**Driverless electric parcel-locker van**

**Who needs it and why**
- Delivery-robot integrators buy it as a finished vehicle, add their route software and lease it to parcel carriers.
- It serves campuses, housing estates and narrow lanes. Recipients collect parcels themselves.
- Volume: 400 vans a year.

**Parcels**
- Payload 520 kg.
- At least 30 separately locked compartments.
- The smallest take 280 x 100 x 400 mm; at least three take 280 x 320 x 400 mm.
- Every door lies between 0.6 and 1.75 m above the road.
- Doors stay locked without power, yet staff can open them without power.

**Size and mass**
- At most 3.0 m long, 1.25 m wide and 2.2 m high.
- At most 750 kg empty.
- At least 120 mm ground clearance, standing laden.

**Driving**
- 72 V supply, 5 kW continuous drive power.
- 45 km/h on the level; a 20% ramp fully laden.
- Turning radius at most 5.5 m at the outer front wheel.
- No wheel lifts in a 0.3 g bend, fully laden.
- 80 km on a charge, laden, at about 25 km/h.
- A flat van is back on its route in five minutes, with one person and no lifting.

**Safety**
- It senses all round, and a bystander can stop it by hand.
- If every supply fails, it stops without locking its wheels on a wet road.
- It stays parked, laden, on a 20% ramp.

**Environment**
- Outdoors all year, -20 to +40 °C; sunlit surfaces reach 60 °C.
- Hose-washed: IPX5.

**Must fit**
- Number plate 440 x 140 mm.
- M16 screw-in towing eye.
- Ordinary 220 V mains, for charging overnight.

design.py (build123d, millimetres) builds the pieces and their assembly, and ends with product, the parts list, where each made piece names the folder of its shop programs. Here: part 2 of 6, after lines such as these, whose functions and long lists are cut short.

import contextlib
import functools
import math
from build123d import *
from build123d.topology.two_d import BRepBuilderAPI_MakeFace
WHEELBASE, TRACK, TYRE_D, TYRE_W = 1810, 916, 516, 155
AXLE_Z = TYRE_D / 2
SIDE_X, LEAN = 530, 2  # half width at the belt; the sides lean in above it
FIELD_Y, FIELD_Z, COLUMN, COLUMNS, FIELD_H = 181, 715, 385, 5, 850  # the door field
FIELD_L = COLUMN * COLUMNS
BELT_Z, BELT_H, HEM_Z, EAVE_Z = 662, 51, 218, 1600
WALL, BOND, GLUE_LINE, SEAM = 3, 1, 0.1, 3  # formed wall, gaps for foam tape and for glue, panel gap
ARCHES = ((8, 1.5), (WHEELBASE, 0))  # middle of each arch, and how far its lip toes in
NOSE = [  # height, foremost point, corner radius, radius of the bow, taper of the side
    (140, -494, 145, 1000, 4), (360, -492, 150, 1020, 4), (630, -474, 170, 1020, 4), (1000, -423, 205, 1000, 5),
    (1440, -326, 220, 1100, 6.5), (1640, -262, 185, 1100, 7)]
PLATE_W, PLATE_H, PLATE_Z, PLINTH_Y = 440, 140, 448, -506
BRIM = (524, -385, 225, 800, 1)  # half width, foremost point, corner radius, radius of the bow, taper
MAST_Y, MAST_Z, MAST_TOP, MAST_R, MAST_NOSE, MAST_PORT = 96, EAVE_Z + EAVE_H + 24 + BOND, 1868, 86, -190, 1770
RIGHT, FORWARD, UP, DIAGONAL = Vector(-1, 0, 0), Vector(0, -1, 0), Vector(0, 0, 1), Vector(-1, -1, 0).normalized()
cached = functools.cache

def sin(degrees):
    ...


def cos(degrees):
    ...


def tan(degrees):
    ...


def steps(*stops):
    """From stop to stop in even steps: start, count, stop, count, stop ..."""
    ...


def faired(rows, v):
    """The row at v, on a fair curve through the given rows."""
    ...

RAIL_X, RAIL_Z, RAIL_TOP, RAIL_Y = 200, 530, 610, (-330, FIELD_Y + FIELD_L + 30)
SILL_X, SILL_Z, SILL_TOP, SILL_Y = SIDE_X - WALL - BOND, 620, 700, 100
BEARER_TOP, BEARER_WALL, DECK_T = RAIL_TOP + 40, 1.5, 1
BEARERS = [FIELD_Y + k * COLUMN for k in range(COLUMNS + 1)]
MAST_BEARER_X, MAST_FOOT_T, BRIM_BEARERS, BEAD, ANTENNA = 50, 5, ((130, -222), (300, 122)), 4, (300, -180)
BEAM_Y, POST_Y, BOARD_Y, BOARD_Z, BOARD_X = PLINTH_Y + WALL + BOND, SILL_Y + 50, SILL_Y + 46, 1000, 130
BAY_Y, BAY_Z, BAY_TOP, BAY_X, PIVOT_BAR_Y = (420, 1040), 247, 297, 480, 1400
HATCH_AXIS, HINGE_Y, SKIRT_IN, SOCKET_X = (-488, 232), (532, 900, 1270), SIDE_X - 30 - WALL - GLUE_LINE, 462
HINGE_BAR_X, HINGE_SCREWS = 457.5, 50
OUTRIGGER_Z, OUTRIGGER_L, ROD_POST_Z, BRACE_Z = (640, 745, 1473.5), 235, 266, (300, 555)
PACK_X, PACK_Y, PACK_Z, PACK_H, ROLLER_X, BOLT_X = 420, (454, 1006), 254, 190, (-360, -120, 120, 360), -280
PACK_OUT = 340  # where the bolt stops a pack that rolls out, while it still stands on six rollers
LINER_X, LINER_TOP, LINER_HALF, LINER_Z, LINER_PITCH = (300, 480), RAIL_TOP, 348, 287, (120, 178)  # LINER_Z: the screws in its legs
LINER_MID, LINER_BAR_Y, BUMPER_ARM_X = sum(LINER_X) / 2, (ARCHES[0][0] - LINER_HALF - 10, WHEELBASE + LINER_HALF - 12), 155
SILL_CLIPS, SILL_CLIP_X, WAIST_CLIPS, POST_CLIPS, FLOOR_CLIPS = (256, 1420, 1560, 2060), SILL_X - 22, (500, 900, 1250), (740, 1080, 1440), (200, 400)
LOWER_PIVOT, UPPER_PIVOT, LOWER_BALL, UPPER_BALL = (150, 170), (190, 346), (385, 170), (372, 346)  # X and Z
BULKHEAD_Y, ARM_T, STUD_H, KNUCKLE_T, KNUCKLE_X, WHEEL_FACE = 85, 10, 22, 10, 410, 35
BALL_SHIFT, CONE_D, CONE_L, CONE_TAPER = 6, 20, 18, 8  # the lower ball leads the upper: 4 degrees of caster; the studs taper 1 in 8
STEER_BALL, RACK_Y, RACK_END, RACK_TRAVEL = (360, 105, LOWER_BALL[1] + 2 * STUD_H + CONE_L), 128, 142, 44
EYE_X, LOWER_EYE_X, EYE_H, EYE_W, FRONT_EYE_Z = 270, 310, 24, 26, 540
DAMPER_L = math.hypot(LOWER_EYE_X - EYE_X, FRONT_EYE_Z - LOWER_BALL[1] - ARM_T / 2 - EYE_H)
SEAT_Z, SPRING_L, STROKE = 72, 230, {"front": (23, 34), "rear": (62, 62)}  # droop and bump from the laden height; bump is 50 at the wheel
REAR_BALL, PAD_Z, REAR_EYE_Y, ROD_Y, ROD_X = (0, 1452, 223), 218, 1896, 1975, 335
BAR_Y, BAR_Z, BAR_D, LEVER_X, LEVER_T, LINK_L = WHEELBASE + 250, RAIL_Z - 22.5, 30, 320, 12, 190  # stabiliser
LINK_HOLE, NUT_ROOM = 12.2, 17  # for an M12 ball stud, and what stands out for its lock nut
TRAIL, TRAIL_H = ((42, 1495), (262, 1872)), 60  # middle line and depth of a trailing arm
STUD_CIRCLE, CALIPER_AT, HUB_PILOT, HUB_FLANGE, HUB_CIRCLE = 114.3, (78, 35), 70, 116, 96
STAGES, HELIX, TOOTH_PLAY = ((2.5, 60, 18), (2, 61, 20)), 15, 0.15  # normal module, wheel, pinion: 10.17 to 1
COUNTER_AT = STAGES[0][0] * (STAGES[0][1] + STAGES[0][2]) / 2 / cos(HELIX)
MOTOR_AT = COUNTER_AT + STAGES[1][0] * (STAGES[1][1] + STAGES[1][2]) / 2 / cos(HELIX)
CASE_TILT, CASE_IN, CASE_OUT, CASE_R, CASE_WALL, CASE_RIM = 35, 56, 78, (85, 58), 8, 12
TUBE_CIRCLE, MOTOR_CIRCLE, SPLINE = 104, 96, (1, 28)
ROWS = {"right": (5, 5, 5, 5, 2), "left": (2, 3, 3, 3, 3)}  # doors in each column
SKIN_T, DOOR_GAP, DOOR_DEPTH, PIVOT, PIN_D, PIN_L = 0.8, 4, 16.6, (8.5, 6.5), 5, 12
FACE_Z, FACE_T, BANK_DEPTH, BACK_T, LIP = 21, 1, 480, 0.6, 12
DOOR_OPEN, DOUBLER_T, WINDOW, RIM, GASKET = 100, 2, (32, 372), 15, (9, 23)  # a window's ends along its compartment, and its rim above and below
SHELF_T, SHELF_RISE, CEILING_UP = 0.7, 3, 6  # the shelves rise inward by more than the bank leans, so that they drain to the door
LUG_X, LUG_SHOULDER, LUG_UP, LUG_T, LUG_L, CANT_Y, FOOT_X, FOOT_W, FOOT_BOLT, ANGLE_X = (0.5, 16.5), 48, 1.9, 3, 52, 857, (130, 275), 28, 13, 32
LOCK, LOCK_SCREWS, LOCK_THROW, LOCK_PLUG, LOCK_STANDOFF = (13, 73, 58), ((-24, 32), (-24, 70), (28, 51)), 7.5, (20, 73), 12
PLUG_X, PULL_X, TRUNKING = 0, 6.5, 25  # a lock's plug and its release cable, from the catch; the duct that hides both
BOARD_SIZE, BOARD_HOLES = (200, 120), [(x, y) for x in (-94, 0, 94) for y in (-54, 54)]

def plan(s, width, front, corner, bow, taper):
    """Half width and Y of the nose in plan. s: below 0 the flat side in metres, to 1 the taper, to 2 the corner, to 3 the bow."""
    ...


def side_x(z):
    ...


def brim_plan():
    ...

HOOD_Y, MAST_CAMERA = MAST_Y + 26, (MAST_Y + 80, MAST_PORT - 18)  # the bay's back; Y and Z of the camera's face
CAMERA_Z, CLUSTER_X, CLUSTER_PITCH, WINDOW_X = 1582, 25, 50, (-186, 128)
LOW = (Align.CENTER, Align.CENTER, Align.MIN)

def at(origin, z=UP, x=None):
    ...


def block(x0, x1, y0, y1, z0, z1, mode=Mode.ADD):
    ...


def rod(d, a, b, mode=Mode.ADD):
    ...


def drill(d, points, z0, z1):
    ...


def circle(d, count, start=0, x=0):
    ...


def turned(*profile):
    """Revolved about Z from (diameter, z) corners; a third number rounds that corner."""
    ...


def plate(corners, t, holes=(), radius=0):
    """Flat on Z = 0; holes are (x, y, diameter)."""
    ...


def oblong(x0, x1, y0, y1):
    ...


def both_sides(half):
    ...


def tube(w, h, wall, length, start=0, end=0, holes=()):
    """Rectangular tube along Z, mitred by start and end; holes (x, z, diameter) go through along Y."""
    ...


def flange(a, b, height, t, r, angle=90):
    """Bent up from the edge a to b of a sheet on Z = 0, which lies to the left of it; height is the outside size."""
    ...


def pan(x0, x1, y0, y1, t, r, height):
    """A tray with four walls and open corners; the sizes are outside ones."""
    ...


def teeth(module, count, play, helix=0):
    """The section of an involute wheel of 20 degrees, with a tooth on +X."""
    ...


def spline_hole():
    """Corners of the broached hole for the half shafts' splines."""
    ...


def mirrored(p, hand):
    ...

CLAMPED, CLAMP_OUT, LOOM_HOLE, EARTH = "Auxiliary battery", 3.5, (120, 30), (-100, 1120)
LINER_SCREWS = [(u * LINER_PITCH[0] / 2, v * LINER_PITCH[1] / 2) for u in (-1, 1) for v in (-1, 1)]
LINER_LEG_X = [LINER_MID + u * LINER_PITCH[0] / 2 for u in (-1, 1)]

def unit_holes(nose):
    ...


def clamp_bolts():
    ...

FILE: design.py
def make_nose_floor():
    """It follows the skin all round, and keeps the wheels' spray from the electrics."""
    liners = [(h * LINER_MID + x, ARCHES[0][0] + y, 3.8) for h in (-1, 1) for x, y in LINER_SCREWS]
    clips = [(*tuple(slot_of(floor_clip(h * x)))[:2], 3.8) for h in (-1, 1) for x in FLOOR_CLIPS]
    spacers = [(*tuple(panel_hole("lower", h))[:2], 8) for h in (-1, 1)]
    (front, corner, bow, taper), gap = faired(NOSE, RAIL_TOP), WALL + 3
    edge = lambda s, hand: mirrored(Vector(*plan(s, SIDE_X - gap, front + 4 + gap, corner - gap, bow - gap, taper)), -hand)
    with BuildPart() as floor:
        with BuildSketch():
            with BuildLine():
                Polyline(edge(1, -1), edge(0, -1), (gap - SIDE_X, FIELD_Y - 30), (SIDE_X - gap, FIELD_Y - 30), edge(0, 1), edge(1, 1))
                for h in (-1, 1):
                    ThreePointArc(edge(1, h), edge(1.5, h), edge(2, h))
                ThreePointArc(edge(2, -1), edge(3, 1), edge(2, 1))
            make_face()
        extrude(amount=2, dir=UP)
        for x, y, d in unit_holes(True) + liners + clips + spacers + [(h * LOOM_HOLE[0], LOOM_HOLE[1], 64) for h in (-1, 1)]:
            drill(d, [(x, y)], 0, 2)
    return floor.part


def make_power_tray():
    with BuildPart() as tray:
        y0, y1 = BAY_Y[1] + 4, PIVOT_BAR_Y - 24
        add(plate(oblong(-PACK_X, PACK_X, -y1, -y0), 2, [(x, -y, d) for x, y, d in unit_holes(False)] + [(x, -y, 8.7) for x, y in clamp_bolts()]))
        add([flange((-PACK_X, -y1), (PACK_X, -y1), 30, 2, 2), flange((PACK_X, -y0), (-PACK_X, -y0), 30, 2, 2)])
    return tray.part


def make_socket_plate():
    holes = [(h * x, z - BAY_Z, 6.6) for h in (-1, 1) for x, z in ((PLUG_SCREWS, PLUG_Z), BUFFER)]
    return plate(both_sides([(BUFFER[0] + 20, 0), (BUFFER[0] + 20, 50), (PLUG_SCREWS + 18, PLUG_Z + 28 - BAY_Z)]), 4, holes, 6)


def make_board_plate():
    """Its upper edge is bent forward as a drip roof over the lock boards."""
    half = side_x(BOARD_Z + 80) - WALL - BOND - 30
    wide = side_x(BOARD_Z - 80) - WALL - BOND - 30
    holes = [(h * BOARD_X + x, y, 4.2) for h in (-1, 1) for x, y in BOARD_HOLES]
    with BuildPart() as part:
        add(plate(both_sides([(wide, -80), (half, 80)]), 1.5, holes))
        add(flange((BOARD_X + 130, 80), (-BOARD_X - 130, 80), 80, 1.5, 1.5))
        with BuildSketch():
            RectangleRounded(50, 130, 10)  # for the locks' leads
        extrude(amount=1.5, mode=Mode.SUBTRACT)
    return part.part


CLUSTER_TURN = math.degrees(math.asin(CLUSTER_X / BRIM[3]))
CLUSTER = at((CLUSTER_X, BRIM[1] + 9, CAMERA_Z), (sin(CLUSTER_TURN), -cos(CLUSTER_TURN), 0), (cos(CLUSTER_TURN), sin(CLUSTER_TURN), 0))


def make_sensor_deck():
    with BuildPart() as deck:
        with BuildSketch():
            add(brim_plan())
            offset(amount=-0.5)
            with Locations((0, POST_Y)):
                Rectangle(1200, 800, align=(Align.CENTER, Align.MIN), mode=Mode.SUBTRACT)
            with Locations((-290, -20), (290, -20)):
                RectangleRounded(240, 220, 40, mode=Mode.SUBTRACT)
            with Locations((0, -90)):
                RectangleRounded(220, 220, 40, mode=Mode.SUBTRACT)
        extrude(amount=2)
        drill(34, [(0, MAST_Y)], 0, 2)
        drill(8, [(x, MAST_Y + y) for x, y in LIDAR_SCREWS], 0, 2)
        drill(16.5, [(h * ANTENNA[0], ANTENNA[1]) for h in (-1, 1)], 0, 2)
        drill(4.5, [tuple((CLUSTER * Pos(x, 0, -7)).position)[:2] for x in (-CLUSTER_PITCH, CLUSTER_PITCH)], 0, 2)
    return deck.part


LIDAR_SCREWS, MAST_BASE = circle(66, 3, 270), EAVE_Z + MAST_FOOT_T


def make_mast_foot():
    """Through its three small holes a long key reaches the lidar's screws from the nose."""
    half = MAST_BEARER_X + 12
    return plate(oblong(-half, half, -60, POST_Y - MAST_Y - 2), MAST_FOOT_T, [(0, 0, 36)] + [(x, y, 8) for x, y in LIDAR_SCREWS], 8)


def make_mast_tube():
    with BuildPart() as post:
        add(ring(46, 50, MAST_TOP - 6 - MAST_BASE))
        rod(12, (0, 20, MAST_CAMERA[1] - MAST_BASE), (0, 26, MAST_CAMERA[1] - MAST_BASE), Mode.SUBTRACT)  # for the camera's lead
    return post.part


def make_lidar_plate():
    with BuildPart() as part:
        Cylinder(52, 4, align=LOW)
        drill(24, [(0, 0)], 0, 4)
        drill(4.5, LIDAR_SCREWS, 0, 4)
    return part.part


def foot_bolts():
    """Where the locker banks are bolted down."""
    return [(h * x, y + h * FOOT_BOLT) for h in (-1, 1) for y in BEARERS for x in (*FOOT_X, ANGLE_X)]


def make_deck():
    return plate(oblong(-SILL_X + 36, SILL_X - 36, FIELD_Y - 30, RAIL_Y[1] - 1), DECK_T, [(x, y, 12) for x, y in foot_bolts()])


def make_wheel_liner():
    """Built top down. It is screwed on at its crown and at the foot of both legs."""
    half, r = (LINER_X[1] - LINER_X[0]) / 2, 236
    flat, foot = LINER_HALF - r - 2, LINER_TOP - LINER_Z
    with BuildPart() as liner:
        add(plate(oblong(-half, half, -flat, flat), 2, [(x, y, 5.5) for x, y in LINER_SCREWS]))
        add([flange((-h * half, -h * flat), (h * half, -h * flat), foot + 9.5, 2, r) for h in (-1, 1)])
        for x in LINER_LEG_X:
            rod(5.5, (x - LINER_MID, -LINER_HALF, foot), (x - LINER_MID, LINER_HALF, foot), Mode.SUBTRACT)
    return liner.part


def liner_bar_half():
    return round(slot_of(bar_clip(1)).X) + 8


def make_liner_bar():
    """Across nose and tail; it holds the liners' outer legs and the bumpers' lower corners."""
    half = liner_bar_half()
    with BuildPart() as bar:
        add(tube(20, 20, 1.5, 2 * half, holes=[(0, half + h * x, 3.8) for h in (-1, 1) for x in LINER_LEG_X]))
        for h in (-1, 1):
            rod(3.8, (0, 0, half + h * (half - 8)), (10, 0, half + h * (half - 8)), Mode.SUBTRACT)
    return bar.part


def make_liner_hanger():
    return tube(20, 20, 1.5, PLATE_Z - 20 - LINER_Z - 10)


def make_liner_stay():
    """From the sill over a rear liner's crown."""
    start = LINER_LEG_X[0] - 15
    return tube(20, 40, 1.5, SILL_X - 30 - start, holes=[(0, x - start, 3.8) for x in LINER_LEG_X])


LINER_BRACKET_Z = BAY_TOP - 41.5


def make_liner_bracket():
    """Holds a liner's inner leg from the battery rail or the pivot bar; Y = 0 lies on the liner."""
    half, high = LINER_PITCH[0] / 2 + 10, LINER_Z - LINER_BRACKET_Z
    with BuildPart() as part:
        add(plate(oblong(-half, half, 3, BAY_Y[0] - ARCHES[0][0] - LINER_HALF), 1.5))
        add(flange((-half, 3), (half, 3), high + 10, 1.5, 1.5))
        for x in LINER_LEG_X:
            rod(3.8, (x - LINER_MID, 0, high), (x - LINER_MID, 2, high), Mode.SUBTRACT)
    return part.part


# ================================================================ front suspension and steering
ARM_TUBE, BUSH_FLANGE, BUSH_SEAT, JOINT_SCREWS, JOINT_D = 2 * BULKHEAD_Y - 6, 3, 26, 35, 46
PIVOT_D, PIVOT_BORE, RUBBER_BUSH = 36, 26, (12, 30, 36, 42)  # the bush: bore, outside, length of its shell and of its core


def make_pivot_tube():
    h, (_, outside, shell, _) = ARM_TUBE / 2, RUBBER_BUSH
    seat = outside - 0.08
    end = [(PIVOT_BORE, h - shell - 0.5), (seat, h - shell - 0.5), (seat, h - 0.5), (seat + 1, h), (PIVOT_D - 1, h), (PIVOT_D, h - 0.5)]
    return turned(*end, *[(d, -z) for d, z in end[::-1]])


def make_pivot_bush():
    """Shell and rubber; Z = 0 is the tube's end."""
    _, outside, shell, _ = RUBBER_BUSH
    return turned((20.05, -shell), (outside - 1, -shell), (outside, 1 - shell), (outside, 0), (20.05, 0))


def make_pivot_bush_core():
    bore, _, shell, core = RUBBER_BUSH
    out = (core - shell) / 2
    return turned((bore + 0.1, -shell - out), (24, -shell - out), (24, -shell - 0.1), (20, -shell - 0.1), (20, 0.1), (24, 0.1), (24, out), (bore + 0.1, out))


def make_pivot_sleeve():
    """The pivot bolt clamps it and both cores between the bulkheads; the arm swings by twisting the rubber."""
    return ring(13, PIVOT_BORE - 1, 2 * (BULKHEAD_Y - RUBBER_BUSH[3]))


def wishbone(reach, shift, waist, window):
    """X runs from the pivot to the ball joint, which lies shift behind the middle; the right one lies face down."""
    tip = [(reach - 8, JOINT_SCREWS + 13), (reach + 18, JOINT_SCREWS + 9), (reach + 33, 0)]
    root = [(PIVOT_D / 2, 76), waist]
    outline = root + [(x, shift + y) for x, y in tip] + [(x, shift - y) for x, y in tip[-2::-1]] + [(x, -y) for x, y in root[::-1]]
    holes = [(reach, shift, JOINT_D + 0.5), (reach, shift + JOINT_SCREWS, 8), (reach, shift - JOINT_SCREWS, 8)]
    with BuildPart() as arm:
        add(plate(outline, ARM_T, holes, 4))
        with BuildSketch() as opening:
            Polygon(*window, *[(x, -y) for x, y in window[::-1]], align=None)
            fillet(opening.vertices(), 12)
        extrude(amount=ARM_T, dir=UP, mode=Mode.SUBTRACT)
    return arm.part


def make_lower_arm():
    return wishbone(LOWER_BALL[0] - LOWER_PIVOT[0], -BALL_SHIFT, (160, 68), [(38, 36), (100, 20)])


def make_upper_arm():
    return wishbone(UPPER_BALL[0] - UPPER_PIVOT[0], BALL_SHIFT, (146, 72), [(36, 50), (152, 46)])


def make_ball_joint_housing():
    with BuildPart() as housing:
        add(turned((0, -21), (JOINT_D - 8, -21), (JOINT_D, -17), (JOINT_D, 6), (JOINT_D - 2, 7), (0, 7)))
        with BuildSketch(Plane.XY.offset(-ARM_T / 2 - 6)):
            SlotCenterToCenter(2 * JOINT_SCREWS, 22, rotation=90)
        extrude(amount=6)
        drill(9, [(0, -JOINT_SCREWS), (0, JOINT_SCREWS)], -12, 0)
        Sphere(15.05, mode=Mode.SUBTRACT)
    return housing.part


JOINT_THREAD = (STUD_H + CONE_L - 3, STUD_H + CONE_L + 22)  # the taper ends short of the nut, which draws it in


def make_ball_joint_stud():
    start, end = JOINT_THREAD
    with BuildPart() as stud:
        Sphere(15)
        add(turned((0, 0), (18, 0), (18, STUD_H - 4), (CONE_D, STUD_H), (CONE_D - (start - STUD_H) / CONE_TAPER, start), (16, start), (16, end), (0, end)))
    return stud.part


def ball_stud(shank):
    with BuildPart() as stud:
        Sphere(13)
        add(turned((0, 0), (12, 0), (12, STUD_H - 4), (20, STUD_H - 2), (20, STUD_H), (12, STUD_H), (12, STUD_H + shank), (0, STUD_H + shank)))
    return stud.part


def make_tie_rod_stud():
    return ball_stud(STEER_ARM_T + NUT_ROOM)


def tie_rod_ends(hand):
    return Vector(hand * RACK_END, RACK_Y, STEER_BALL[2]), Vector(hand * STEER_BALL[0], *STEER_BALL[1:])


def make_tie_rod():
    """The rod has a right and a left thread, which set the toe, and two lock nuts."""
    a, b = tie_rod_ends(1)
    length = (b - a).length
    with BuildPart() as link:
        add(ball_link(length))
        add([at((x, 0, 2), (1, 0, 0)) * hexagon(16, 8) for x in (62, length - 70)])
    return link.part


def ball_link(length):
    """Along X from one ball to the other; both sockets open downward."""
    with BuildPart() as link:
        rod(14, (12, 0, 2), (length - 12, 0, 2))
        for x, neck in ((0, 12), (length, length - 62)):
            rod(20, (neck, 0, 2), (neck + 50, 0, 2))
            rod(34, (x, 0, -6), (x, 0, 17))
            rod(22, (x, 0, -7), (x, 0, 0), Mode.SUBTRACT)
        with Locations((0, 0, 0), (length, 0, 0)):
            Sphere(13.05, mode=Mode.SUBTRACT)
    return link.part


RACK_HALF = RACK_END - 22


def make_rack_housing():
    """Along X; the worm gear and its motor stand on top."""
    half, foot = RACK_HALF - 6 - RACK_TRAVEL, BULKHEAD_Y + 5 - RACK_Y
    with BuildPart() as housing:
        rod(46, (-half, 0, 0), (half, 0, 0))
        for x in (-55, 55):
            rod(26, (x, foot, 0), (x, 0, 0))
            rod(10, (x, foot, 0), (x, foot + 22, 0), Mode.SUBTRACT)
        rod(48, (0, 14, -20), (0, 14, 60))
        rod(96, (0, 22, 60), (0, 22, 100))
        rod(76, (-20, 66, 80), (130, 66, 80))
        block(-25, 25, 5, 40, 100, 116)
        rod(24.1, (-half, 0, 0), (half, 0, 0), Mode.SUBTRACT)
    return housing.part


def make_rack_bar():
    with BuildPart() as bar:
        rod(24, (-RACK_HALF, 0, 0), (RACK_HALF, 0, 0))
        with BuildSketch(Plane.XY.offset(-KNUCKLE_T / 2)):
            SlotCenterToCenter(2 * RACK_END, 21.5)
        extrude(amount=KNUCKLE_T)
        for h in (-1, 1):
            rod(32, (h * (RACK_HALF - 6), 0, 0), (h * RACK_HALF, 0, 0))
        drill(12.2, [(-RACK_END, 0), (RACK_END, 0)], -KNUCKLE_T, KNUCKLE_T)
    return bar.part


KNUCKLE_FACE, KNUCKLE_WEB, KNUCKLE_LEDGE, KNUCKLE_DRAFT, STEER_ARM_T = KNUCKLE_X + KNUCKLE_T, 14, 19, 1.5, 15
KNUCKLE_GAP = UPPER_BALL[1] - STUD_H - CONE_L - AXLE_Z  # from the axle to the seat of either stud's nut
KNUCKLE_CONES = {-1: (BALL_SHIFT, KNUCKLE_FACE - LOWER_BALL[0]), 1: (-BALL_SHIFT, KNUCKLE_FACE - UPPER_BALL[0])}  # Y and Z in the lower and the upper wall
STEER_HOLE, STEER_BORE, SPOT_FACES = (-STEER_BALL[1], KNUCKLE_FACE - STEER_BALL[0]), 12.1, (20, 28)
HUB_SCREWS, CALIPER_SCREWS = circle(HUB_CIRCLE, 2, 36) + circle(HUB_CIRCLE, 2, 144), [(h * CALIPER_AT[1], CALIPER_AT[0]) for h in (-1, 1)]


def knuckle_casting(stock=0):
    """The right one as cast: a web on Z = 0 and two walls, with Z inboard, X up and Y forward; the lower wall runs on as the steering arm."""
    half, inner, top, (lug, pitch), web = KNUCKLE_GAP + CONE_L + 1.5, KNUCKLE_GAP - 4, 78, CALIPER_AT, KNUCKLE_WEB
    lean = (top + 2 - web) * tan(KNUCKLE_DRAFT)
    walls = {-1: [(48, web), (28, 58), (-40, 58), (-86, top), (-140, top)], 1: [(48, web), (16, 70), (-28, 70), (-60, web + 6), (-140, web + 6)]}
    with BuildPart() as casting:
        with BuildSketch(Plane.XY.offset(-stock)) as plan:
            Polygon((-half, -124), (-38, -124), (-38, -54), (half, -54), (half, 48), (pitch + 15, lug + 15), (pitch - 14, lug + 15), (0, lug - 18), (14 - pitch, lug + 15), (-pitch - 15, lug + 15), (-half, 48), align=None)
            fillet(plan.vertices(), 6)
            if stock:
                offset(amount=stock * tan(KNUCKLE_DRAFT))
        extrude(amount=top + 1 + stock, dir=UP, taper=KNUCKLE_DRAFT)
        with BuildSketch(Plane.XZ) as trough:
            Polygon(*both_sides([(inner, web), (inner + lean, top + 2)]), align=None)
            fillet(trough.vertices().group_by(Axis.Y)[0], 4)
        extrude(amount=140, both=True, mode=Mode.SUBTRACT)
        for way, skyline in walls.items():
            with BuildSketch(Plane.YZ) as sky:
                Polygon((140, top + 2), (140, web), *skyline, (-140, top + 2), align=None)
                fillet(sky.vertices().filter_by(lambda v: abs(v.X) < 100), 8)
            extrude(amount=half + 2, dir=(way, 0, 0), mode=Mode.SUBTRACT)
    return casting.part


@cached
def make_right_knuckle():
    with BuildPart() as knuckle:
        add(knuckle_casting())
        block(-KNUCKLE_GAP, KNUCKLE_GAP, -140, 140, KNUCKLE_LEDGE, 90, Mode.SUBTRACT)
        drill(HUB_PILOT, [(0, 0)], 0, KNUCKLE_LEDGE)
        drill(10, HUB_SCREWS, 0, KNUCKLE_LEDGE)
        drill(10.5, CALIPER_SCREWS, 0, KNUCKLE_LEDGE)
        drill(SPOT_FACES[0], CALIPER_SCREWS, KNUCKLE_T, KNUCKLE_LEDGE)
        for way, (y, z) in KNUCKLE_CONES.items():
            narrow = CONE_D - CONE_L / CONE_TAPER
            add(Solid.make_cone(narrow / 2, (narrow + 24 / CONE_TAPER) / 2, 24, Plane((way * KNUCKLE_GAP, y, z), z_dir=(way, 0, 0))), mode=Mode.SUBTRACT)
        rod(STEER_BORE, (-KNUCKLE_GAP, *STEER_HOLE), (-80, *STEER_HOLE), Mode.SUBTRACT)
        rod(SPOT_FACES[1], (-KNUCKLE_GAP - STEER_ARM_T, *STEER_HOLE), (-80, *STEER_HOLE), Mode.SUBTRACT)
    return knuckle.part


def make_left_knuckle():
    with BuildPart() as hand:
        add(mirror(make_right_knuckle(), Plane.XZ, mode=Mode.PRIVATE))
    return hand.part


# ---- wheel ends: Z points outward from the middle of the tyre
WEB_Z = KNUCKLE_FACE - TRACK / 2
AXLE_NUT = [(16, 21), (16, 49.5), (13, 51), (0, 51)]  # M16
NUT_THREAD = 24.5  # where the thread runs out
HUB_BACK, HUB_EARS, HUB_SPLINE, HUB_FACE = WEB_Z - 16, WEB_Z + 12, (-13, 23), (17, 29)
WHEEL_SEAT, SEAT_D = WHEEL_FACE + 7, 21  # the mouth of a wheel bolt's 60 degree seat
WHEEL_BOLTS = circle(STUD_CIRCLE, 5, 90)


def make_hub_bearing():
    """The outer ring of a sealed double-row hub unit."""
    with BuildPart() as part:
        add(turned((62.2, HUB_BACK), (HUB_PILOT - 1.5, HUB_BACK), (HUB_PILOT - 0.05, HUB_BACK + 1), (HUB_PILOT - 0.05, WEB_Z), (HUB_FLANGE, WEB_Z), (HUB_FLANGE, HUB_EARS), (74, HUB_EARS), (74, 12),
                   (56.1, 12), (56.1, HUB_BACK + 6.05), (62.2, HUB_BACK + 6.05)))
        drill(10.5, HUB_SCREWS, WEB_Z, HUB_EARS)
    return part.part


def make_hub():
    """The unit's inner part; a key reaches its screws through the holes between the wheel bolts."""
    back, face = HUB_FACE
    with BuildPart() as part:
        add(turned((30.4, HUB_BACK), (62, HUB_BACK), (62, HUB_BACK + 6), (56, HUB_BACK + 6), (56, 12.05), (68, 12.05), (68, back), (136, back), (136, face), (60, face), (60, 41), (58.5, 42),
                   (53, 42), (52, 41.5), (52, HUB_SPLINE[1]), (26, HUB_SPLINE[1]), (26, HUB_SPLINE[0]), (30.4, HUB_SPLINE[0])))
        drill(12, WHEEL_BOLTS, back, face)
        drill(18, HUB_SCREWS, back, face)
        with BuildSketch(Plane.XY.offset(HUB_SPLINE[0])):
            Polygon(*spline_hole(), align=None)
        extrude(amount=HUB_SPLINE[1] - HUB_SPLINE[0], mode=Mode.SUBTRACT)
    return part.part


def make_wheel_bolt():
    """M12 x 1.5 with a 60 degree cone; Z = 0 is the seat's mouth."""
    cone, tip = (SEAT_D - 14) / 2 / tan(30), HUB_FACE[0] - WHEEL_SEAT - 1
    with BuildPart() as part:
        add(turned((0, tip), (10.5, tip), (12, tip + 0.8), (12, -cone), (14, -cone), (SEAT_D + 2 * tan(30), 1), (SEAT_D + 2 * tan(30), 3), (0, 3)))
        add(Pos(0, 0, 3) * hexagon(12, 10))
    return part.part


def make_hub_cap():
    return turned((0, 52), (40, 52), (50, 47), (50, 32), (52.17, 32), (52.17, 42), (56, 42), (56, 44), (52, 45), (52, 48), (41, 53.5), (0, 53.5))


def make_brake_disc():
    with BuildPart() as disc:
        add(turned((60.2, WHEEL_FACE), (148, WHEEL_FACE), (148, 7), (220, 7), (220, -3), (138, -3), (138, 29), (60.2, 29)))
        drill(13, WHEEL_BOLTS, 29, WHEEL_FACE)
    return disc.part


def make_brake_caliper():
    """Y points away from the axle."""
    lug, pitch = CALIPER_AT
    with BuildPart() as caliper:
        block(-pitch - 12, pitch + 12, lug - 10, lug + 24, WEB_Z, WEB_Z + 22)
        with BuildSketch(Plane.XY.offset(WEB_Z + 2)):
            Circle(126)
            Circle(75, mode=Mode.SUBTRACT)
            Rectangle(76, 140, align=(Align.CENTER, Align.MIN), mode=Mode.INTERSECT)
        extrude(amount=58)
        rod(34, (0, 98, WEB_Z - 16), (0, 98, WEB_Z + 2))
        rod(223, (0, 0, -3.3), (0, 0, 7.3), Mode.SUBTRACT)
        drill(10, [(-pitch, lug), (pitch, lug)], WEB_Z, WEB_Z + 20)
    return caliper.part


def make_steel_wheel():
    """13 x 4.5J, five cone seats on a 114.3 mm circle."""
    seat, face = 330, WHEEL_FACE
    with BuildPart() as wheel:
        add(turned((seat + 30, 68), (seat + 30, 65), (seat + 22, 57), (seat, 57), (seat, 36), (298, 26), (298, -6), (seat, -24), (seat, -57), (seat + 22, -57), (seat + 30, -65), (seat + 30, -68),
                   (seat + 24, -68), (seat + 17, -60), (seat - 6, -60), (seat - 6, -26), (292, -8), (292, 28), (seat - 6, 38), (seat - 6, 60), (seat + 17, 60), (seat + 24, 68)))
        add(turned((60.2, face), (146, face), (186, 56, 14), (216, 56, 14), (286, 36, 8), (286, 12), (293, 12), (293, 38.5, 10), (217, 60, 17), (184, 60, 17), (144, face + 4), (68, face + 4), (66, face + 11), (60.2, face + 11)))
        with BuildSketch(Plane.XY.offset(face + 3)):
            with PolarLocations(60, len(WHEEL_BOLTS), 270):
                Trapezoid(36, 38, 76, rotation=90)
        extrude(amount=9, taper=22)
        for x, y in WHEEL_BOLTS:
            add(Solid.make_cone(16, 13, WHEEL_SEAT - face - 3, Plane((x, y, face + 3))))
            add(Pos(x, y) * turned((0, face), (13.5, face), (13.5, WHEEL_SEAT - (SEAT_D - 13.5) / 2 / tan(30)), (SEAT_D, WHEEL_SEAT), (0, WHEEL_SEAT)), mode=Mode.SUBTRACT)
        drill(24, circle(258, 12), 20, 62)
        add(Rot(0, 0, 15) * at((155, 0, 31), (-0.6, 0, 1)) * turned((0, 0), (14, 0), (9, 12), (8, 20), (9.5, 20), (9.5, 32), (0, 32)))  # valve
    return wheel.part


def make_tyre():
    """155/60 R13."""
    w, d = TYRE_W / 2, TYRE_D
    half = [(330, 57), (352, 57), (361, 65), (364, 70), (424, w + 2, 60), (d - 4, w - 4, 28)]
    inner = [(d - 24, w - 30), (460, w - 12), (410, w - 8), (350, 46), (330, 46)]
    flip = lambda run: [(p[0], -p[1], *p[2:]) for p in run[::-1]]
    return turned(*half, (d, 20), (d, -20), *flip(half), *flip(inner), *inner)


# ---- coil-over damper: Z runs from the lower eye to the upper, the eyes' bolts lie along Y
def eye(z):
    rod(34, (0, -8, z), (0, 8, z))
    add(Solid.make_sphere(13.05, Plane((0, 0, z)), angle1=-90), mode=Mode.SUBTRACT)


def make_damper_body():
    with BuildPart() as body:
        add(turned((0, 15), (14, 15), (14, 26), (42, 38), (42, 204), (14.1, 204), (14.1, 192), (32.1, 192), (32.1, 48), (0, 48)))
        eye(0)
    return body.part


def make_spring_seat():
    """A ring nut on the damper's body."""
    return turned((42, SEAT_Z - 12), (56, SEAT_Z - 12), (82, SEAT_Z - 5), (82, SEAT_Z), (54, SEAT_Z), (54, SEAT_Z + 6), (42, SEAT_Z + 6))


def damper_rod(end):
    """With piston, bump stop and upper spring seat."""
    droop, bump = STROKE[end]
    top, piston = SEAT_Z + SPRING_L, 192 - droop
    with BuildPart() as part:
        add(turned((0, piston - 16), (32, piston - 16), (32, piston), (14, piston), (14, 204 + bump), (30, 204 + bump), (40, top), (82, top), (82, top + 4), (14, top + 12), (14, DAMPER_L - 15), (0, DAMPER_L - 15)))
        eye(DAMPER_L)
    return part.part


def make_front_damper_rod():
    return damper_rod("front")


def make_rear_damper_rod():
    return damper_rod("rear")


def make_eye_ball():
    with BuildPart() as ball:
        Sphere(13)
        Cylinder(8.5, EYE_W)
        drill(12.1, [(0, 0)], -EYE_W, EYE_W)
    return ball.part


SPRINGS = {"front": (13, 81, 7.5, 254), "rear": (10, 77, 10.5, 296)}  # wire, outside, active coils, free length


def spring(which):
    wire, outer = SPRINGS[which][:2]
    return turned((outer - 2 * wire, 0), (outer, 0), (outer, SPRING_L), (outer - 2 * wire, SPRING_L))


def make_front_spring():
    return spring("front")


def make_rear_spring():
    return spring("rear")


# ================================================================ rear axle
HOUSING_Z, FLANGE_T, SEAL_D, SEAL_Z = KNUCKLE_X - TRACK / 2, 16, 32, (3, 10)
TUBE_FROM, TUBE_TO = CASE_OUT + FLANGE_T - 3, KNUCKLE_X - 32


def make_axle_tube():
    return turned((52, 0), (60, 0), (60, TUBE_TO - TUBE_FROM), (52, TUBE_TO - TUBE_FROM))

def make_axle_flange():
    """Z = 0 lies on the gear case; a 32 x 52 lip seal sits in the bore."""
    with BuildPart() as part:
        add(turned((53, -4), (71, -4), (71.9, -3.5), (71.9, 0), (124, 0), (124, FLANGE_T), (60.3, FLANGE_T), (60.3, FLANGE_T - 3), (44, FLANGE_T - 3), (44, SEAL_Z[1]), (52, SEAL_Z[1]), (52, -3.5)))
        drill(11, circle(TUBE_CIRCLE, 4, 45), 0, FLANGE_T)
    return part.part


def make_shaft_seal():
    a, b = SEAL_Z
    return turned((SEAL_D, a), (52, a), (52, b), (SEAL_D, b), (SEAL_D, b - 1.5), (SEAL_D + 6, a + 4), (SEAL_D, a + 1.5))


def make_bearing_housing():
    """Z = 0 is its outer face; the hub unit is centred in it and screwed to it."""
    with BuildPart() as part:
        add(turned((HUB_PILOT + 1, 0), (HUB_FLANGE, 0), (HUB_FLANGE, -16), (72, -24), (72, -40), (60.3, -40), (60.3, -32), (54, -32), (54, -9), (HUB_PILOT, -9), (HUB_PILOT, -0.5)))
        drill(10, HUB_SCREWS, -24, 0)
    return part.part


def make_caliper_plate():
    """Clamped between the housing and the hub unit; Y points to the caliper."""
    lug, pitch = CALIPER_AT
    half = [(50, -50), (56, 40), (pitch + 14, lug + 14), (pitch - 14, lug + 14)]
    holes = [(0, 0, HUB_PILOT + 0.4), *[(x, y, 10.5) for x, y in CALIPER_SCREWS + HUB_SCREWS]]
    return plate(half + [(0, lug - 16)] + [(-x, y) for x, y in half[::-1]], KNUCKLE_T, holes, 5)


SHAFT_END = 36 - TRACK / 2
SHAFT_SPLINES = ((SHAFT_END + 1, 24), (HUB_SPLINE[0], 33))  # start and length
SEAL_LAND = (SHAFT_END + 41.5, SHAFT_END + 60)  # hardened and ground


def make_half_shaft():
    """Fully floating: the hub unit carries the wheel, and the shaft only turns it."""
    module, count = SPLINE
    z, top = SHAFT_END, module * (count + 2) - 0.2
    with BuildPart() as shaft:
        add(turned((0, z), (24, z), (25, z + 0.5), (25, z + 34), (SEAL_D, SEAL_LAND[0]), (SEAL_D, SEAL_LAND[1]), (36, SEAL_LAND[1] + 4), (36, HUB_BACK), (30, HUB_BACK), (30, -31), (25, -28), (25, 21), *AXLE_NUT))
        for start, length in SHAFT_SPLINES:
            with BuildSketch(Plane.XY.offset(start)):
                add(teeth(module, count, 0.05))
                Circle(top / 2, mode=Mode.INTERSECT)
            extrude(amount=length)
    return shaft.part


def case_outline(grow):
    (a, b), d = (r + grow for r in CASE_R), MOTOR_AT
    t = math.degrees(math.acos((a - b) / d))
    with BuildSketch() as outline:
        with BuildLine():
            ThreePointArc((a * cos(t), a * sin(t)), (-a, 0), (a * cos(t), -a * sin(t)))
            ThreePointArc((d + b * cos(t), b * sin(t)), (d + b, 0), (d + b * cos(t), -b * sin(t)))
            for h in (-1, 1):
                Line((a * cos(t), h * a * sin(t)), (d + b * cos(t), h * b * sin(t)))
        make_face()
    return outline.face()


def rim_points(*shares):
    path = case_outline(CASE_WALL + 11).wire()
    start = path.param_at_point((-CASE_R[0] - CASE_WALL - 11, 0, 0))
    return [(round((p := path @ ((start + s) % 1)).X), round(p.Y)) for s in shares]


def case_screws():
    return rim_points(*[(k + 0.5) / 8 for k in range(8)])


def case_dowels():
    return rim_points(0, 0.5)


def case_casting(stock=0):
    """One half as cast, with stock on the joint face and the end face."""
    with BuildPart() as casting:
        extrude(case_outline(CASE_WALL), CASE_OUT + stock, dir=UP, taper=2)
        extrude(Plane.XY.offset(-stock) * case_outline(CASE_WALL + 22 + stock * tan(2)), CASE_RIM + 2 + stock, dir=UP, taper=2)
        fillet([e for e in casting.edges() if abs(e.center().Z - CASE_RIM - 2) < 0.01 and case_outline(CASE_WALL + 5).is_inside((e.center().X, e.center().Y, 0))], 3)
        extrude(Plane.XY.offset(-stock) * case_outline(stock * tan(2)), CASE_IN + stock, dir=UP, taper=2, mode=Mode.SUBTRACT)
        fillet([e for e in casting.edges() if abs(e.center().Z - CASE_IN) < 0.01], 3)
    return casting.part


SHIM_ROOM, SEAT_RELIEF = 0.6, CASE_IN + 16  # shims, chosen at assembly, leave the differential 0.1 of end float and the countershaft 0.3


def case_seats(motor):
    """Axle flange, 6010, NJ 204 and motor: X, diameter, end."""
    deeper = 0 if motor else SHIM_ROOM
    return [(0, 72, CASE_OUT), (0, 79.98, CASE_IN + 16 + deeper), (COUNTER_AT, 46.98, CASE_IN + 14 + deeper)] + [(MOTOR_AT, 56, CASE_OUT)] * motor


OIL_HOLES = [(74 * cos(a), 74 * sin(a)) for a in (270 - CASE_TILT, 218 - CASE_TILT)] + [(MOTOR_AT + 40 * sin(CASE_TILT), 40 * cos(CASE_TILT))]  # drain, level, breather


def case_half(motor):
    with BuildPart() as case:
        add(case_casting())
        for x, d, end in case_seats(motor):
            drill(d, [(x, 0)], CASE_IN - 1, end)
        drill(38, [(COUNTER_AT, 0)], CASE_IN, SEAT_RELIEF)
        drill(10, circle(TUBE_CIRCLE, 4, 45), CASE_IN - 1, CASE_OUT)
        drill(8, case_dowels(), 0, CASE_RIM + 3)
        drill(8 if motor else 9, case_screws(), 0, CASE_RIM + 3)
        if not motor:
            drill(14, case_screws(), CASE_RIM, CASE_RIM + 5)
            drill(10, OIL_HOLES, CASE_IN - 1, CASE_OUT)
        else:
            drill(8, circle(MOTOR_CIRCLE, 4, 45, MOTOR_AT), CASE_IN - 1, CASE_OUT)
    return case.part


def make_left_gear_case():
    return case_half(True)


def make_right_gear_case():
    return case_half(False)


def make_oil_plug():
    with BuildPart() as plug:
        add(turned((0, -10), (9, -10), (10, -9.5), (10, 0), (15, 0), (15, 4), (0, 4)))
        with BuildSketch():
            RegularPolygon(2.5, 6, major_radius=False)
        extrude(amount=4, mode=Mode.SUBTRACT)
    return plug.part


def make_breather():
    with BuildPart() as breather:
        add(hexagon(10, 6))
        add(turned((0, -10), (9, -10), (10, -9.5), (10, 10), (18, 10), (18, 18, 3), (0, 18)))
        drill(4, [(0, 0)], -10, 14)
        rod(3, (-10, 0, 12.5), (10, 0, 12.5), Mode.SUBTRACT)
    return breather.part


KEY, KEY_Z, KEY_DEPTH, FIRST_KEYWAY = (8, 7, 20), 38, 4, 17.3  # DIN 6885 A
FINAL_BORE, FIRST_BORE, PINION_BORE, KEYWAY, COUNTER_TEETH = 70, 28, 18.98, (6, 12.3), (-6, 26)  # keyway DIN 6885
JOURNAL = 20.025  # 20 n6, for the NJ 204
COUNTER_SEATS = [(JOURNAL, -70, -CASE_IN), (FIRST_BORE + 0.05, COUNTER_TEETH[1], 49), (JOURNAL, CASE_IN, 70)]  # ground: diameter, from, to


def gear_sizes(stage, which):
    """Module, teeth and helix of a wheel (1) or pinion (2). Both gears of the countershaft are right-handed, so that their thrusts oppose."""
    return STAGES[stage][0], STAGES[stage][which], HELIX if which + stage == 2 else -HELIX


def gear_lead(stage, which):
    module, count, helix = gear_sizes(stage, which)
    return math.pi * module * count / sin(helix)


def gear(stage, which, z0, z1):
    """Carried on to Z = 0, a tooth would lie on +X."""
    module, count, helix = gear_sizes(stage, which)
    twist = 360 / gear_lead(stage, which)
    with BuildPart() as part:
        section = Pos(0, 0, z0) * Rot(0, 0, twist * z0) * teeth(module, count, TOOTH_PLAY, helix)
        add(Solid.extrude_linear_with_rotation(section, (0, 0, z0), (0, 0, z1 - z0), twist * (z1 - z0)))
    return part.part


def gear_blank(stage, which, z0, z1):
    module, count, helix = gear_sizes(stage, which)
    return Solid.make_cylinder(module * (count / cos(helix) + 2) / 2, z1 - z0, Plane.XY.offset(z0))


def make_final_wheel(rim=gear):
    with BuildPart() as part:
        add(rim(0, 1, -4, 24))
        drill(FINAL_BORE, [(0, 0)], -4, 24)
        drill(8, circle(106, 6), -4, 24)
    return part.part


def make_countershaft(rim=gear):
    with BuildPart() as shaft:
        add(turned((0, -70), (19, -70), (JOURNAL, -69.5), (JOURNAL, -CASE_IN), (27, -CASE_IN), (27, -6), (FIRST_BORE + 0.05, -6), (FIRST_BORE + 0.05, 49), (27, 50), (27, CASE_IN), (JOURNAL, CASE_IN), (JOURNAL, 69.5), (19, 70), (0, 70)))
        add(rim(0, 2, *COUNTER_TEETH))
        add(KEY_SEAT * make_key(), mode=Mode.SUBTRACT)
    return shaft.part


KEY_SEAT = at((FIRST_BORE / 2 - KEY_DEPTH, 0, KEY_Z), (1, 0, 0), UP)


def make_key():
    with BuildPart() as key:
        with BuildSketch():
            SlotOverall(KEY[2], KEY[0])
        extrude(amount=KEY[1])
    return key.part


def make_first_wheel(rim=gear):
    with BuildPart() as part:
        add(rim(1, 1, 26, 50))
        drill(FIRST_BORE, [(0, 0)], 26, 50)
        block(0, FIRST_KEYWAY, -KEY[0] / 2, KEY[0] / 2, 26, 50, Mode.SUBTRACT)
        drill(20, circle(70, 6, 30), 26, 50)
    return part.part


def make_motor_pinion(rim=gear):
    with BuildPart() as part:
        add(rim(1, 2, 26.5, 52))
        drill(PINION_BORE, [(0, 0)], 26, 52)
        block(0, KEYWAY[1], -KEYWAY[0] / 2, KEYWAY[0] / 2, 26, 52, Mode.SUBTRACT)
    return part.part


DIFF_Z = -31


def make_differential_carrier():
    with BuildPart() as carrier:
        add(turned((40.2, -72), (50, -72), (50, -CASE_IN), (57, -CASE_IN), (57, -54), (76, -54), (88, -46), (88, -14), (128, -14), (128, -4), (70, -4), (70, 24), (57, 24), (57, CASE_IN), (50, CASE_IN), (50, 72),
                   (40.2, 72), (40.2, DIFF_Z + 19), (68, DIFF_Z + 19), (68, DIFF_Z - 19), (40.2, DIFF_Z - 19)))
        block(-22, 22, -60, 60, DIFF_Z - 14, DIFF_Z + 14, Mode.SUBTRACT)
        rod(8, (-40, 0, DIFF_Z), (40, 0, DIFF_Z))
        for h in (-1, 1):
            add(Solid.make_cone(11.5, 6, 14, Plane((h * 34, 0, DIFF_Z), z_dir=(-h, 0, 0))))
        drill(9, circle(106, 6), -14, -4)
    return carrier.part


def side_gear(back):
    """Z points to its wheel; back is where its bevel gear bears on the carrier."""
    with BuildPart() as part:
        add(turned((26, back - 12.5), (40, back - 12.5), (62, back - 7.5), (62, back), (40, back), (40, 70), (31, 70), (31, 62), (26, 62)))
        with BuildSketch(Plane.XY.offset(36)):
            Polygon(*spline_hole(), align=None)
        extrude(amount=27, mode=Mode.SUBTRACT)
    return part.part


def make_left_side_gear():
    return side_gear(DIFF_Z + 18.9)


def make_right_side_gear():
    return side_gear(18.9 - DIFF_Z)


def make_motor_stator():
    """Z = 0 lies on the gear case; the neck behind the flange leaves room for a spanner, and the brake sits on the far end."""
    with BuildPart() as motor:
        add(turned((25.1, -4), (55.9, -4), (55.9, 0), (118, 0), (118, 10), (68, 10), (68, 46), (136, 46), (150, 54), (150, 221), (136, 228), (136, 272), (126, 278), (0, 278), (0, 225), (25.1, 225), (25.1, 205), (86, 205), (86, 62), (25.1, 62)))
        with BuildSketch(Plane.XY.offset(60)):
            with PolarLocations(77, 24, 7.5):
                Rectangle(10, 4)
        extrude(amount=151)
        block(60, 104, -42, 42, 110, 190)
        drill(9, circle(MOTOR_CIRCLE, 4, 45), 0, 10)
    return motor.part


def make_motor_rotor():
    with BuildPart() as rotor:
        add(turned((0, -52), (19, -52), (19, -26), (25, -26), (25, 62.1), (85, 62.1), (85, 204.9), (25, 204.9), (25, 223), (0, 223)))
        block(0, 12, -3, 3, -50, -28)
    return rotor.part


def trail(share):
    """A point on the middle line of the left trailing arm."""
    (x0, y0), (x1, y1) = TRAIL
    return x0 + (x1 - x0) * share, y0 + (y1 - y0) * share


TRAIL_L, TRAIL_BOLTS = math.dist(*TRAIL), (0.68, 0.955)


def make_trailing_arm():
    return tube(40, TRAIL_H, 4, TRAIL_L, holes=[(0, s * TRAIL_L, 19.25) for s in TRAIL_BOLTS])


def make_crush_sleeve():
    """Carries a bolt's clamp load across the trailing arm."""
    return ring(11.05, 19.05, TRAIL_H)


def make_nose_plate():
    outline = both_sides([(50, -34), (50, 20), (112, 100), (100, 120)])
    return plate(outline, ARM_T, [(0, 0, JOINT_D + 0.5), (JOINT_SCREWS, 0, 8), (-JOINT_SCREWS, 0, 8)], 8)


def axle_pad(tail):
    """The left one lies face up, the right one face down; Y = 0 is the axle."""
    holes = [(trail(s)[0], trail(s)[1] - WHEELBASE, 10) for s in TRAIL_BOLTS]
    return plate([(165, -82), (225, -82), (298, 40), *tail, (190, 114), (165, 40)], 10, holes, 8)


def make_left_axle_pad():
    return axle_pad([(298, 114)])


def make_right_axle_pad():
    """Its tail carries the lateral rod's lugs."""
    y = ROD_Y - WHEELBASE
    return axle_pad([(ROD_X + 23, y - 25), (ROD_X + 23, y + 23), (ROD_X - 35, y + 23)])


ROD_ENDS = Vector(-ROD_X, ROD_Y, PAD_Z + 10 + EYE_H), Vector(ROD_X, ROD_Y, ROD_POST_Z - EYE_H)
ROD_L, ROD_TAP = (ROD_ENDS[1] - ROD_ENDS[0]).length, 30


def make_lateral_rod():
    """As long as the wheels allow, and level between the empty and the laden height, so that the load hardly steers the axle."""
    with BuildPart() as bar:
        Cylinder(10, ROD_L - 80, align=LOW)
        for d, depth in ((12, ROD_TAP), (10.2, ROD_TAP + 6)):
            drill(d, [(0, 0)], 0, depth)
            drill(d, [(0, 0)], ROD_L - 80 - depth, ROD_L - 80)
    return bar.part


def make_rod_end():
    with BuildPart() as part:
        rod(12, (0, 0, 15), (0, 0, 62))
        eye(0)
    return part.part


BAR_TUBE, BAR_END, HOB_ROOM = LEVER_X - BUSH_FLANGE - 0.2, LEVER_X + LEVER_T, 11
BAR_WAIST = [(BAR_D, 10), (25, 20), (25, 275), (BAR_D, 285)]  # from the land in the middle to the journal
BAR_NUT = [(d, z - 23 + BAR_END) for d, z in AXLE_NUT]  # M16, as on the wheel ends


def make_stabiliser_tube():
    """Ties the rails together, and carries the torsion bar in two bushes."""
    end = [(37, BAR_TUBE - BUSH_SEAT - 0.5), (38, BAR_TUBE - BUSH_SEAT), (38, BAR_TUBE - 0.5), (39, BAR_TUBE), (44, BAR_TUBE), (45, BAR_TUBE - 0.5)]
    return turned(*end, *[(d, -z) for d, z in end[::-1]])


def make_stabiliser_bush():
    bore, seat, collar = BAR_D + 0.15, 38, 45
    return turned((bore, -24), (seat - 1, -24), (seat, -23), (seat, 0), (collar, 0), (collar, BUSH_FLANGE), (bore, BUSH_FLANGE))


def make_torsion_bar():
    """With its levers it resists roll with 28 kN m a radian; twisted by 16 degrees it bears 450 MPa."""
    module, count = SPLINE
    end = [*BAR_WAIST, (BAR_D, LEVER_X - HOB_ROOM - 2.5), (25, LEVER_X - HOB_ROOM), (25, BAR_END), (16, BAR_END), *BAR_NUT[1:]]
    with BuildPart() as bar:
        add(turned(*[(d, -z) for d, z in end[::-1]], *end))
        for start in (LEVER_X, -BAR_END):
            with BuildSketch(Plane.XY.offset(start)):
                add(teeth(module, count, 0.05))
            extrude(amount=LEVER_T)
    return bar.part


def make_stabiliser_lever():
    """X runs from the torsion bar to the link's stud."""
    reach = BAR_Y - WHEELBASE
    with BuildPart() as lever:
        add(plate([(-34, -14), (-14, -34), (reach + 18, -18), (reach + 18, 18), (-14, 34), (-34, 14)], LEVER_T, [(reach, 0, LINK_HOLE)], 14))
        with BuildSketch():
            Polygon(*spline_hole(), align=None)
        extrude(amount=LEVER_T, mode=Mode.SUBTRACT)
    return lever.part


def make_link_lug():
    """A saddle on the axle tube."""
    high = BAR_Z - LINK_L - AXLE_Z
    with BuildPart() as lug:
        add(plate(both_sides([(40, 10), (18, high + 10), (9, high + 18)]), LEVER_T, [(0, high, LINK_HOLE)]))
        drill(60.2, [(0, 0)], 0, LEVER_T)
    return lug.part


def make_drop_link():
    return ball_link(LINK_L)


def make_drop_link_stud():
    """A spanner holds it by its collar while the lock nut is tightened."""
    with BuildPart() as stud:
        add(ball_stud(LEVER_T + NUT_ROOM))
        add(Pos(0, 0, STUD_H - 6) * hexagon(12, 6))
    return stud.part


# ================================================================ battery
PACK_MID, PLUG_Z, MODULES, MANAGER_X = sum(PACK_Y) / 2, 350, (-300, -140, 20, 180), 330
ROLLER_D, PACK_HALF, PACK_T, RIM_W, LID_GAP = 38, (PACK_Y[1] - PACK_Y[0]) / 2, 3, 22, 5
ROLLER_Z, ROLLER_HOLE = BAY_Z + 4 + ROLLER_D / 2, 10.2
BOLT_Z, BOLT_THROW, PLUG_SCREWS, HANDLE_SCREWS, GUIDE_PINS, BUFFER, VENT_AT = BAY_TOP + 14, 9, 64, 70, 43, (105, 280), (-190, 150)
EAR_Y, EAR_Z, EAR_T, PACK_LUG_T, PACK_SCREW_L = 295, BAY_TOP + 16, 8, 12, 20  # the handle wall's ears, which two M10 screws clamp to the rails
GUIDE_Y, GUIDE_Z, GUIDE_D, GUIDE_X, GUIDE_T = 252, 276, 16, PACK_X + 5, 8  # two pins that hold the plug's end down and in line
BOLT_HOLES = (BOLT_X, BOLT_X + PACK_OUT)
LID_EDGE = (PACK_X - 12, PACK_HALF - 12)
LID_SCREWS = [(x, h * LID_EDGE[1]) for h in (-1, 1) for x in steps(-LID_EDGE[0], 6, LID_EDGE[0])] + [(h * LID_EDGE[0], y) for h in (-1, 1) for y in steps(-LID_EDGE[1], 4, LID_EDGE[1])[1:-1]]


def make_battery_case():
    """Floor and long walls; the end walls and the rim are welded to it all round."""
    x, y = PACK_X - PACK_T, PACK_HALF - 2 * PACK_T
    with BuildPart() as case:
        add(plate(oblong(-x, x, -y, y), PACK_T))
        add([flange((-h * x, -h * y), (h * x, -h * y), PACK_H, PACK_T, PACK_T) for h in (-1, 1)])
        for u in ROLLER_X:
            rod(ROLLER_HOLE, (u, -PACK_HALF, ROLLER_Z - PACK_Z), (u, PACK_HALF, ROLLER_Z - PACK_Z), Mode.SUBTRACT)
        for u in BOLT_HOLES:
            rod(12, (u, -PACK_HALF, BOLT_Z - PACK_Z), (u, 4 - PACK_HALF, BOLT_Z - PACK_Z), Mode.SUBTRACT)
    return case.part


def end_wall(t, screws, holes, ears=False):
    with BuildPart() as wall:
        with BuildSketch() as blank:
            Rectangle(2 * PACK_HALF, PACK_H, align=(Align.CENTER, Align.MIN))
            fillet(blank.vertices().group_by(Axis.Y)[0], 2 * PACK_T)
            if ears:
                with Locations((0, EAR_Z - PACK_Z - 14)):
                    RectangleRounded(2 * EAR_Y + 30, 50, 6, align=(Align.CENTER, Align.MIN))
        extrude(amount=t)
        for x, y, d in holes + [(h * screws, PLUG_Z - PACK_Z, 6.6) for h in (-1, 1)]:
            drill(d, [(x, y)], 0, t)
    return wall.part


def make_plug_wall():
    return end_wall(PACK_T, PLUG_SCREWS, [(0, PLUG_Z - PACK_Z, 30)] + [(h * GUIDE_Y, GUIDE_Z - PACK_Z, ROLLER_HOLE) for h in (-1, 1)])


def make_handle_wall():
    return end_wall(EAR_T, HANDLE_SCREWS, [(*VENT_AT, 22.3)] + [(h * EAR_Y, EAR_Z - PACK_Z, 11) for h in (-1, 1)], ears=True)


def make_pack_lug():
    """Stands on a battery rail; the pack's ear stops on it."""
    return plate(oblong(-15, 15, BAY_TOP - EAR_Z, 16), PACK_LUG_T, [(0, 0, 10)], 2)


def make_pack_screw():
    with BuildPart() as screw:
        add(Pos(0, 0, 2) * bolt(10, PACK_SCREW_L + 2))
        Cylinder(11, 2, align=LOW)
    return screw.part


def make_guide_lug():
    """Shuts the far end of a battery rail; X points to the channel's web."""
    return plate(oblong(-GUIDE_D, BAY_Y[1] - 4 - PACK_MID - GUIDE_Y, BAY_Z + 4 - GUIDE_Z, BAY_TOP - 4 - GUIDE_Z), GUIDE_T, [(0, 0, GUIDE_D)], 2)


def make_guide_pin():
    """It has 0.3 of play in its lug, and has drawn the pack into line before the plug's contacts meet."""
    d = GUIDE_D - 0.3
    with BuildPart() as pin:
        add(turned((0, -14), (10, -14), (10, 0), (d, 0), (d, 17), (6, 32), (0, 32)))
        add(hexagon(16, 4))
    return pin.part


def pack_frame(inset, width, t, hole):
    with BuildPart() as frame:
        add(plate(oblong(inset - PACK_X, PACK_X - inset, inset - PACK_HALF, PACK_HALF - inset), t, [(x, y, hole) for x, y in LID_SCREWS]))
        if width:
            with BuildSketch():
                RectangleRounded(2 * (PACK_X - width), 2 * (PACK_HALF - width), 10)
            extrude(amount=t, mode=Mode.SUBTRACT)
    return frame.part


def make_battery_rim():
    return pack_frame(0, RIM_W, PACK_T, 8.7)


def make_battery_lid():
    return pack_frame(0, 0, 2, 6.6)


def make_lid_seal():
    """The lid presses it from 7 to 5, the height of the standoffs."""
    return pack_frame(0.5, RIM_W, LID_GAP + 2, 9)


def make_battery_vent():
    return turned((14, -16), (22, -16), (22, 0), (32, 0), (32, 9, 2), (0, 9), (0, 4), (14, 4))


def make_battery_module():
    """Five prismatic cells between end plates, with their bus bars."""
    with BuildPart() as module:
        for k in range(5):
            block(-74, 74, -220 + 88 * k + 1, -220 + 88 * k + 87, 0, 140)
            block(-55 + 80 * (k % 2), -25 + 80 * (k % 2), -200 + 88 * k, min(-64 + 88 * k, 200), 140, 144)
        block(-70, 70, -228, 228, 0, 130)
    return module.part


def make_battery_manager():
    with BuildPart() as box:
        block(-35, 35, -90, 90, 0, 60)
    return box.part


def make_track_roller():
    """Z = 0 lies on the case. It has 4 of play in the channel's height, and its pad 1.5 to the web."""
    return turned((0, -14), (10, -14), (10, 0), (18, 0), (18, 9), (ROLLER_D - 2, 9), (ROLLER_D, 10), (ROLLER_D, 25), (ROLLER_D - 4, 27), (24, 27), (18, 28.5), (0, 28.5))


def connector_flange():
    block(-PLUG_SCREWS - 11, PLUG_SCREWS + 11, -22, 22, 0, 11.5)
    drill(6, [(-PLUG_SCREWS, 0), (PLUG_SCREWS, 0)], 0, 11)


def make_battery_plug():
    with BuildPart() as plug:
        connector_flange()
        block(-GUIDE_PINS - 11, GUIDE_PINS + 11, -18, 18, 11.5, 30)
        block(-27.2, 27.2, -13.2, 13.2, 19, 30, Mode.SUBTRACT)
        drill(10.4, [(-GUIDE_PINS, 0), (GUIDE_PINS, 0)], 4, 30)
    return plug.part


def make_battery_socket():
    """Its insert floats on springs; the tapered pins enter 14 before the contacts, and draw it into line."""
    with BuildPart() as socket:
        connector_flange()
        block(-27, 27, -13, 13, 11.5, SOCKET_X - PACK_X - 20)
        add([Pos(h * GUIDE_PINS, 0) * turned((0, 11.5), (10, 11.5), (10, 27), (3, 36), (0, 36)) for h in (-1, 1)])
    return socket.part


def make_battery_buffer():
    """Takes the knock of a pack that is pushed home; the pack's screws press it in by 1."""
    return turned((6, 0), (30, 0), (30, SOCKET_X - PACK_X + 1, 4), (0, SOCKET_X - PACK_X + 1), (0, 11), (6, 11))


def make_battery_handle():
    with BuildPart() as handle:
        rod(14, (-77, 0, 24), (77, 0, 24))
        for x in (-HANDLE_SCREWS, HANDLE_SCREWS):
            rod(13, (x, 0, 0), (x, 0, 24))
            drill(6, [(x, 0)], 0, 13)
    return handle.part


def make_bolt_lug():
    """Stands on the battery rail."""
    return plate(both_sides([(18, BAY_TOP - BOLT_Z), (14, 16)]), 8, [(0, 0, 16)], 2)


def make_sealing_cap():
    """Shuts one of the bolt's holes from inside the case."""
    return turned((14, 0), (26, 0), (26, 1), (16, 1), (16, 10), (0, 10), (0, 9), (14, 9))


def make_bolt_body():
    """Z points to the pack; Z = 0 lies on the lug."""
    return turned((10.1, -12), (22, -12), (22, 0), (16, 0), (16, 14), (10.1, 14))


def make_bolt_pin():
    return turned((0, -28), (24, -28, 4), (24, -12), (10, -12), (10, 23.5), (6, 27), (0, 27))


HINGE_SEAT = (-HATCH_AXIS[0] - HINGE_BAR_X - 12.5, BAY_Z - 12.5 - HATCH_AXIS[1])  # the middle of the bar's side, from the axis


def make_hinge_base():
    """Y is the hinge's axis; the leaf lies on the bar's side."""
    x, z = HINGE_SEAT
    with BuildPart() as leaf:
        block(x - 2, x, -HINGE_SCREWS - 9, HINGE_SCREWS + 9, z - 10, z + 10)
        for y0, y1 in ((-28, -12), (12, 28)):
            block(0, x, y0, y1, -3, 3)
            rod(12, (0, y0, 0), (0, y1, 0))
        rod(6, (0, -28, 0), (0, 28, 0))
        for y in (-HINGE_SCREWS, HINGE_SCREWS):
            rod(5.3, (x - 2, y, z), (x, y, z), Mode.SUBTRACT)
    return leaf.part


def make_hinge_leaf():
    x = -SKIRT_IN - HATCH_AXIS[0]
    with BuildPart() as leaf:
        rod(12, (0, -11.9, 0), (0, 11.9, 0))
        block(x, 0, -11.9, 11.9, -3, 3)
        block(x, x + 2.9, -40, 40, -8, 34)
        rod(6, (0, -12, 0), (0, 12, 0), Mode.SUBTRACT)
    return leaf.part


# ================================================================ lockers: steel sheet, spot welded and powder coated
BANK = {"right": at((-SIDE_X, FIELD_Y, FIELD_Z), (cos(LEAN), 0, -sin(LEAN)), (0, 1, 0)), "left": at((SIDE_X, FIELD_Y + FIELD_L, FIELD_Z), (-cos(LEAN), 0, -sin(LEAN)), (0, -1, 0))}
SHELF_Z, LOCK_X = FACE_Z + FACE_T, COLUMN + 0.5 - LOCK_STANDOFF - LOCK[0]
CATCH_X, TRUNKING_X = LOCK_X + 3.5, COLUMN - 0.5 - TRUNKING / 2


def cells(side):
    """Corner and height of each compartment."""
    return [(c * COLUMN, k * FIELD_H / rows, FIELD_H / rows) for c, rows in enumerate(ROWS[side]) for k in range(rows)]


def levels(side):
    """The hinge side of each joint between doors, and of each column's ends."""
    return [(c * COLUMN, k * FIELD_H / rows) for c, rows in enumerate(ROWS[side]) for k in range(rows + 1)]


def shelf_at(y):
    """The front edge of the shelf at a level: flush with the window's sill, or just under the cant rail."""
    return y + (RIM if y < FIELD_H - 1 else CEILING_UP)


def door(rows):
    g, h = DOOR_GAP / 2, FIELD_H / rows
    with BuildPart() as part:
        add(pan(g, COLUMN - g, g, h - g, SKIN_T, SKIN_T, DOOR_DEPTH))
        rod(PIN_D + 0.25, (PIVOT[0], 0, PIVOT[1]), (PIVOT[0], h, PIVOT[1]), Mode.SUBTRACT)
    return part.part


def make_small_door():
    return door(5)


def make_medium_door():
    return door(3)


def make_tall_door():
    return door(2)
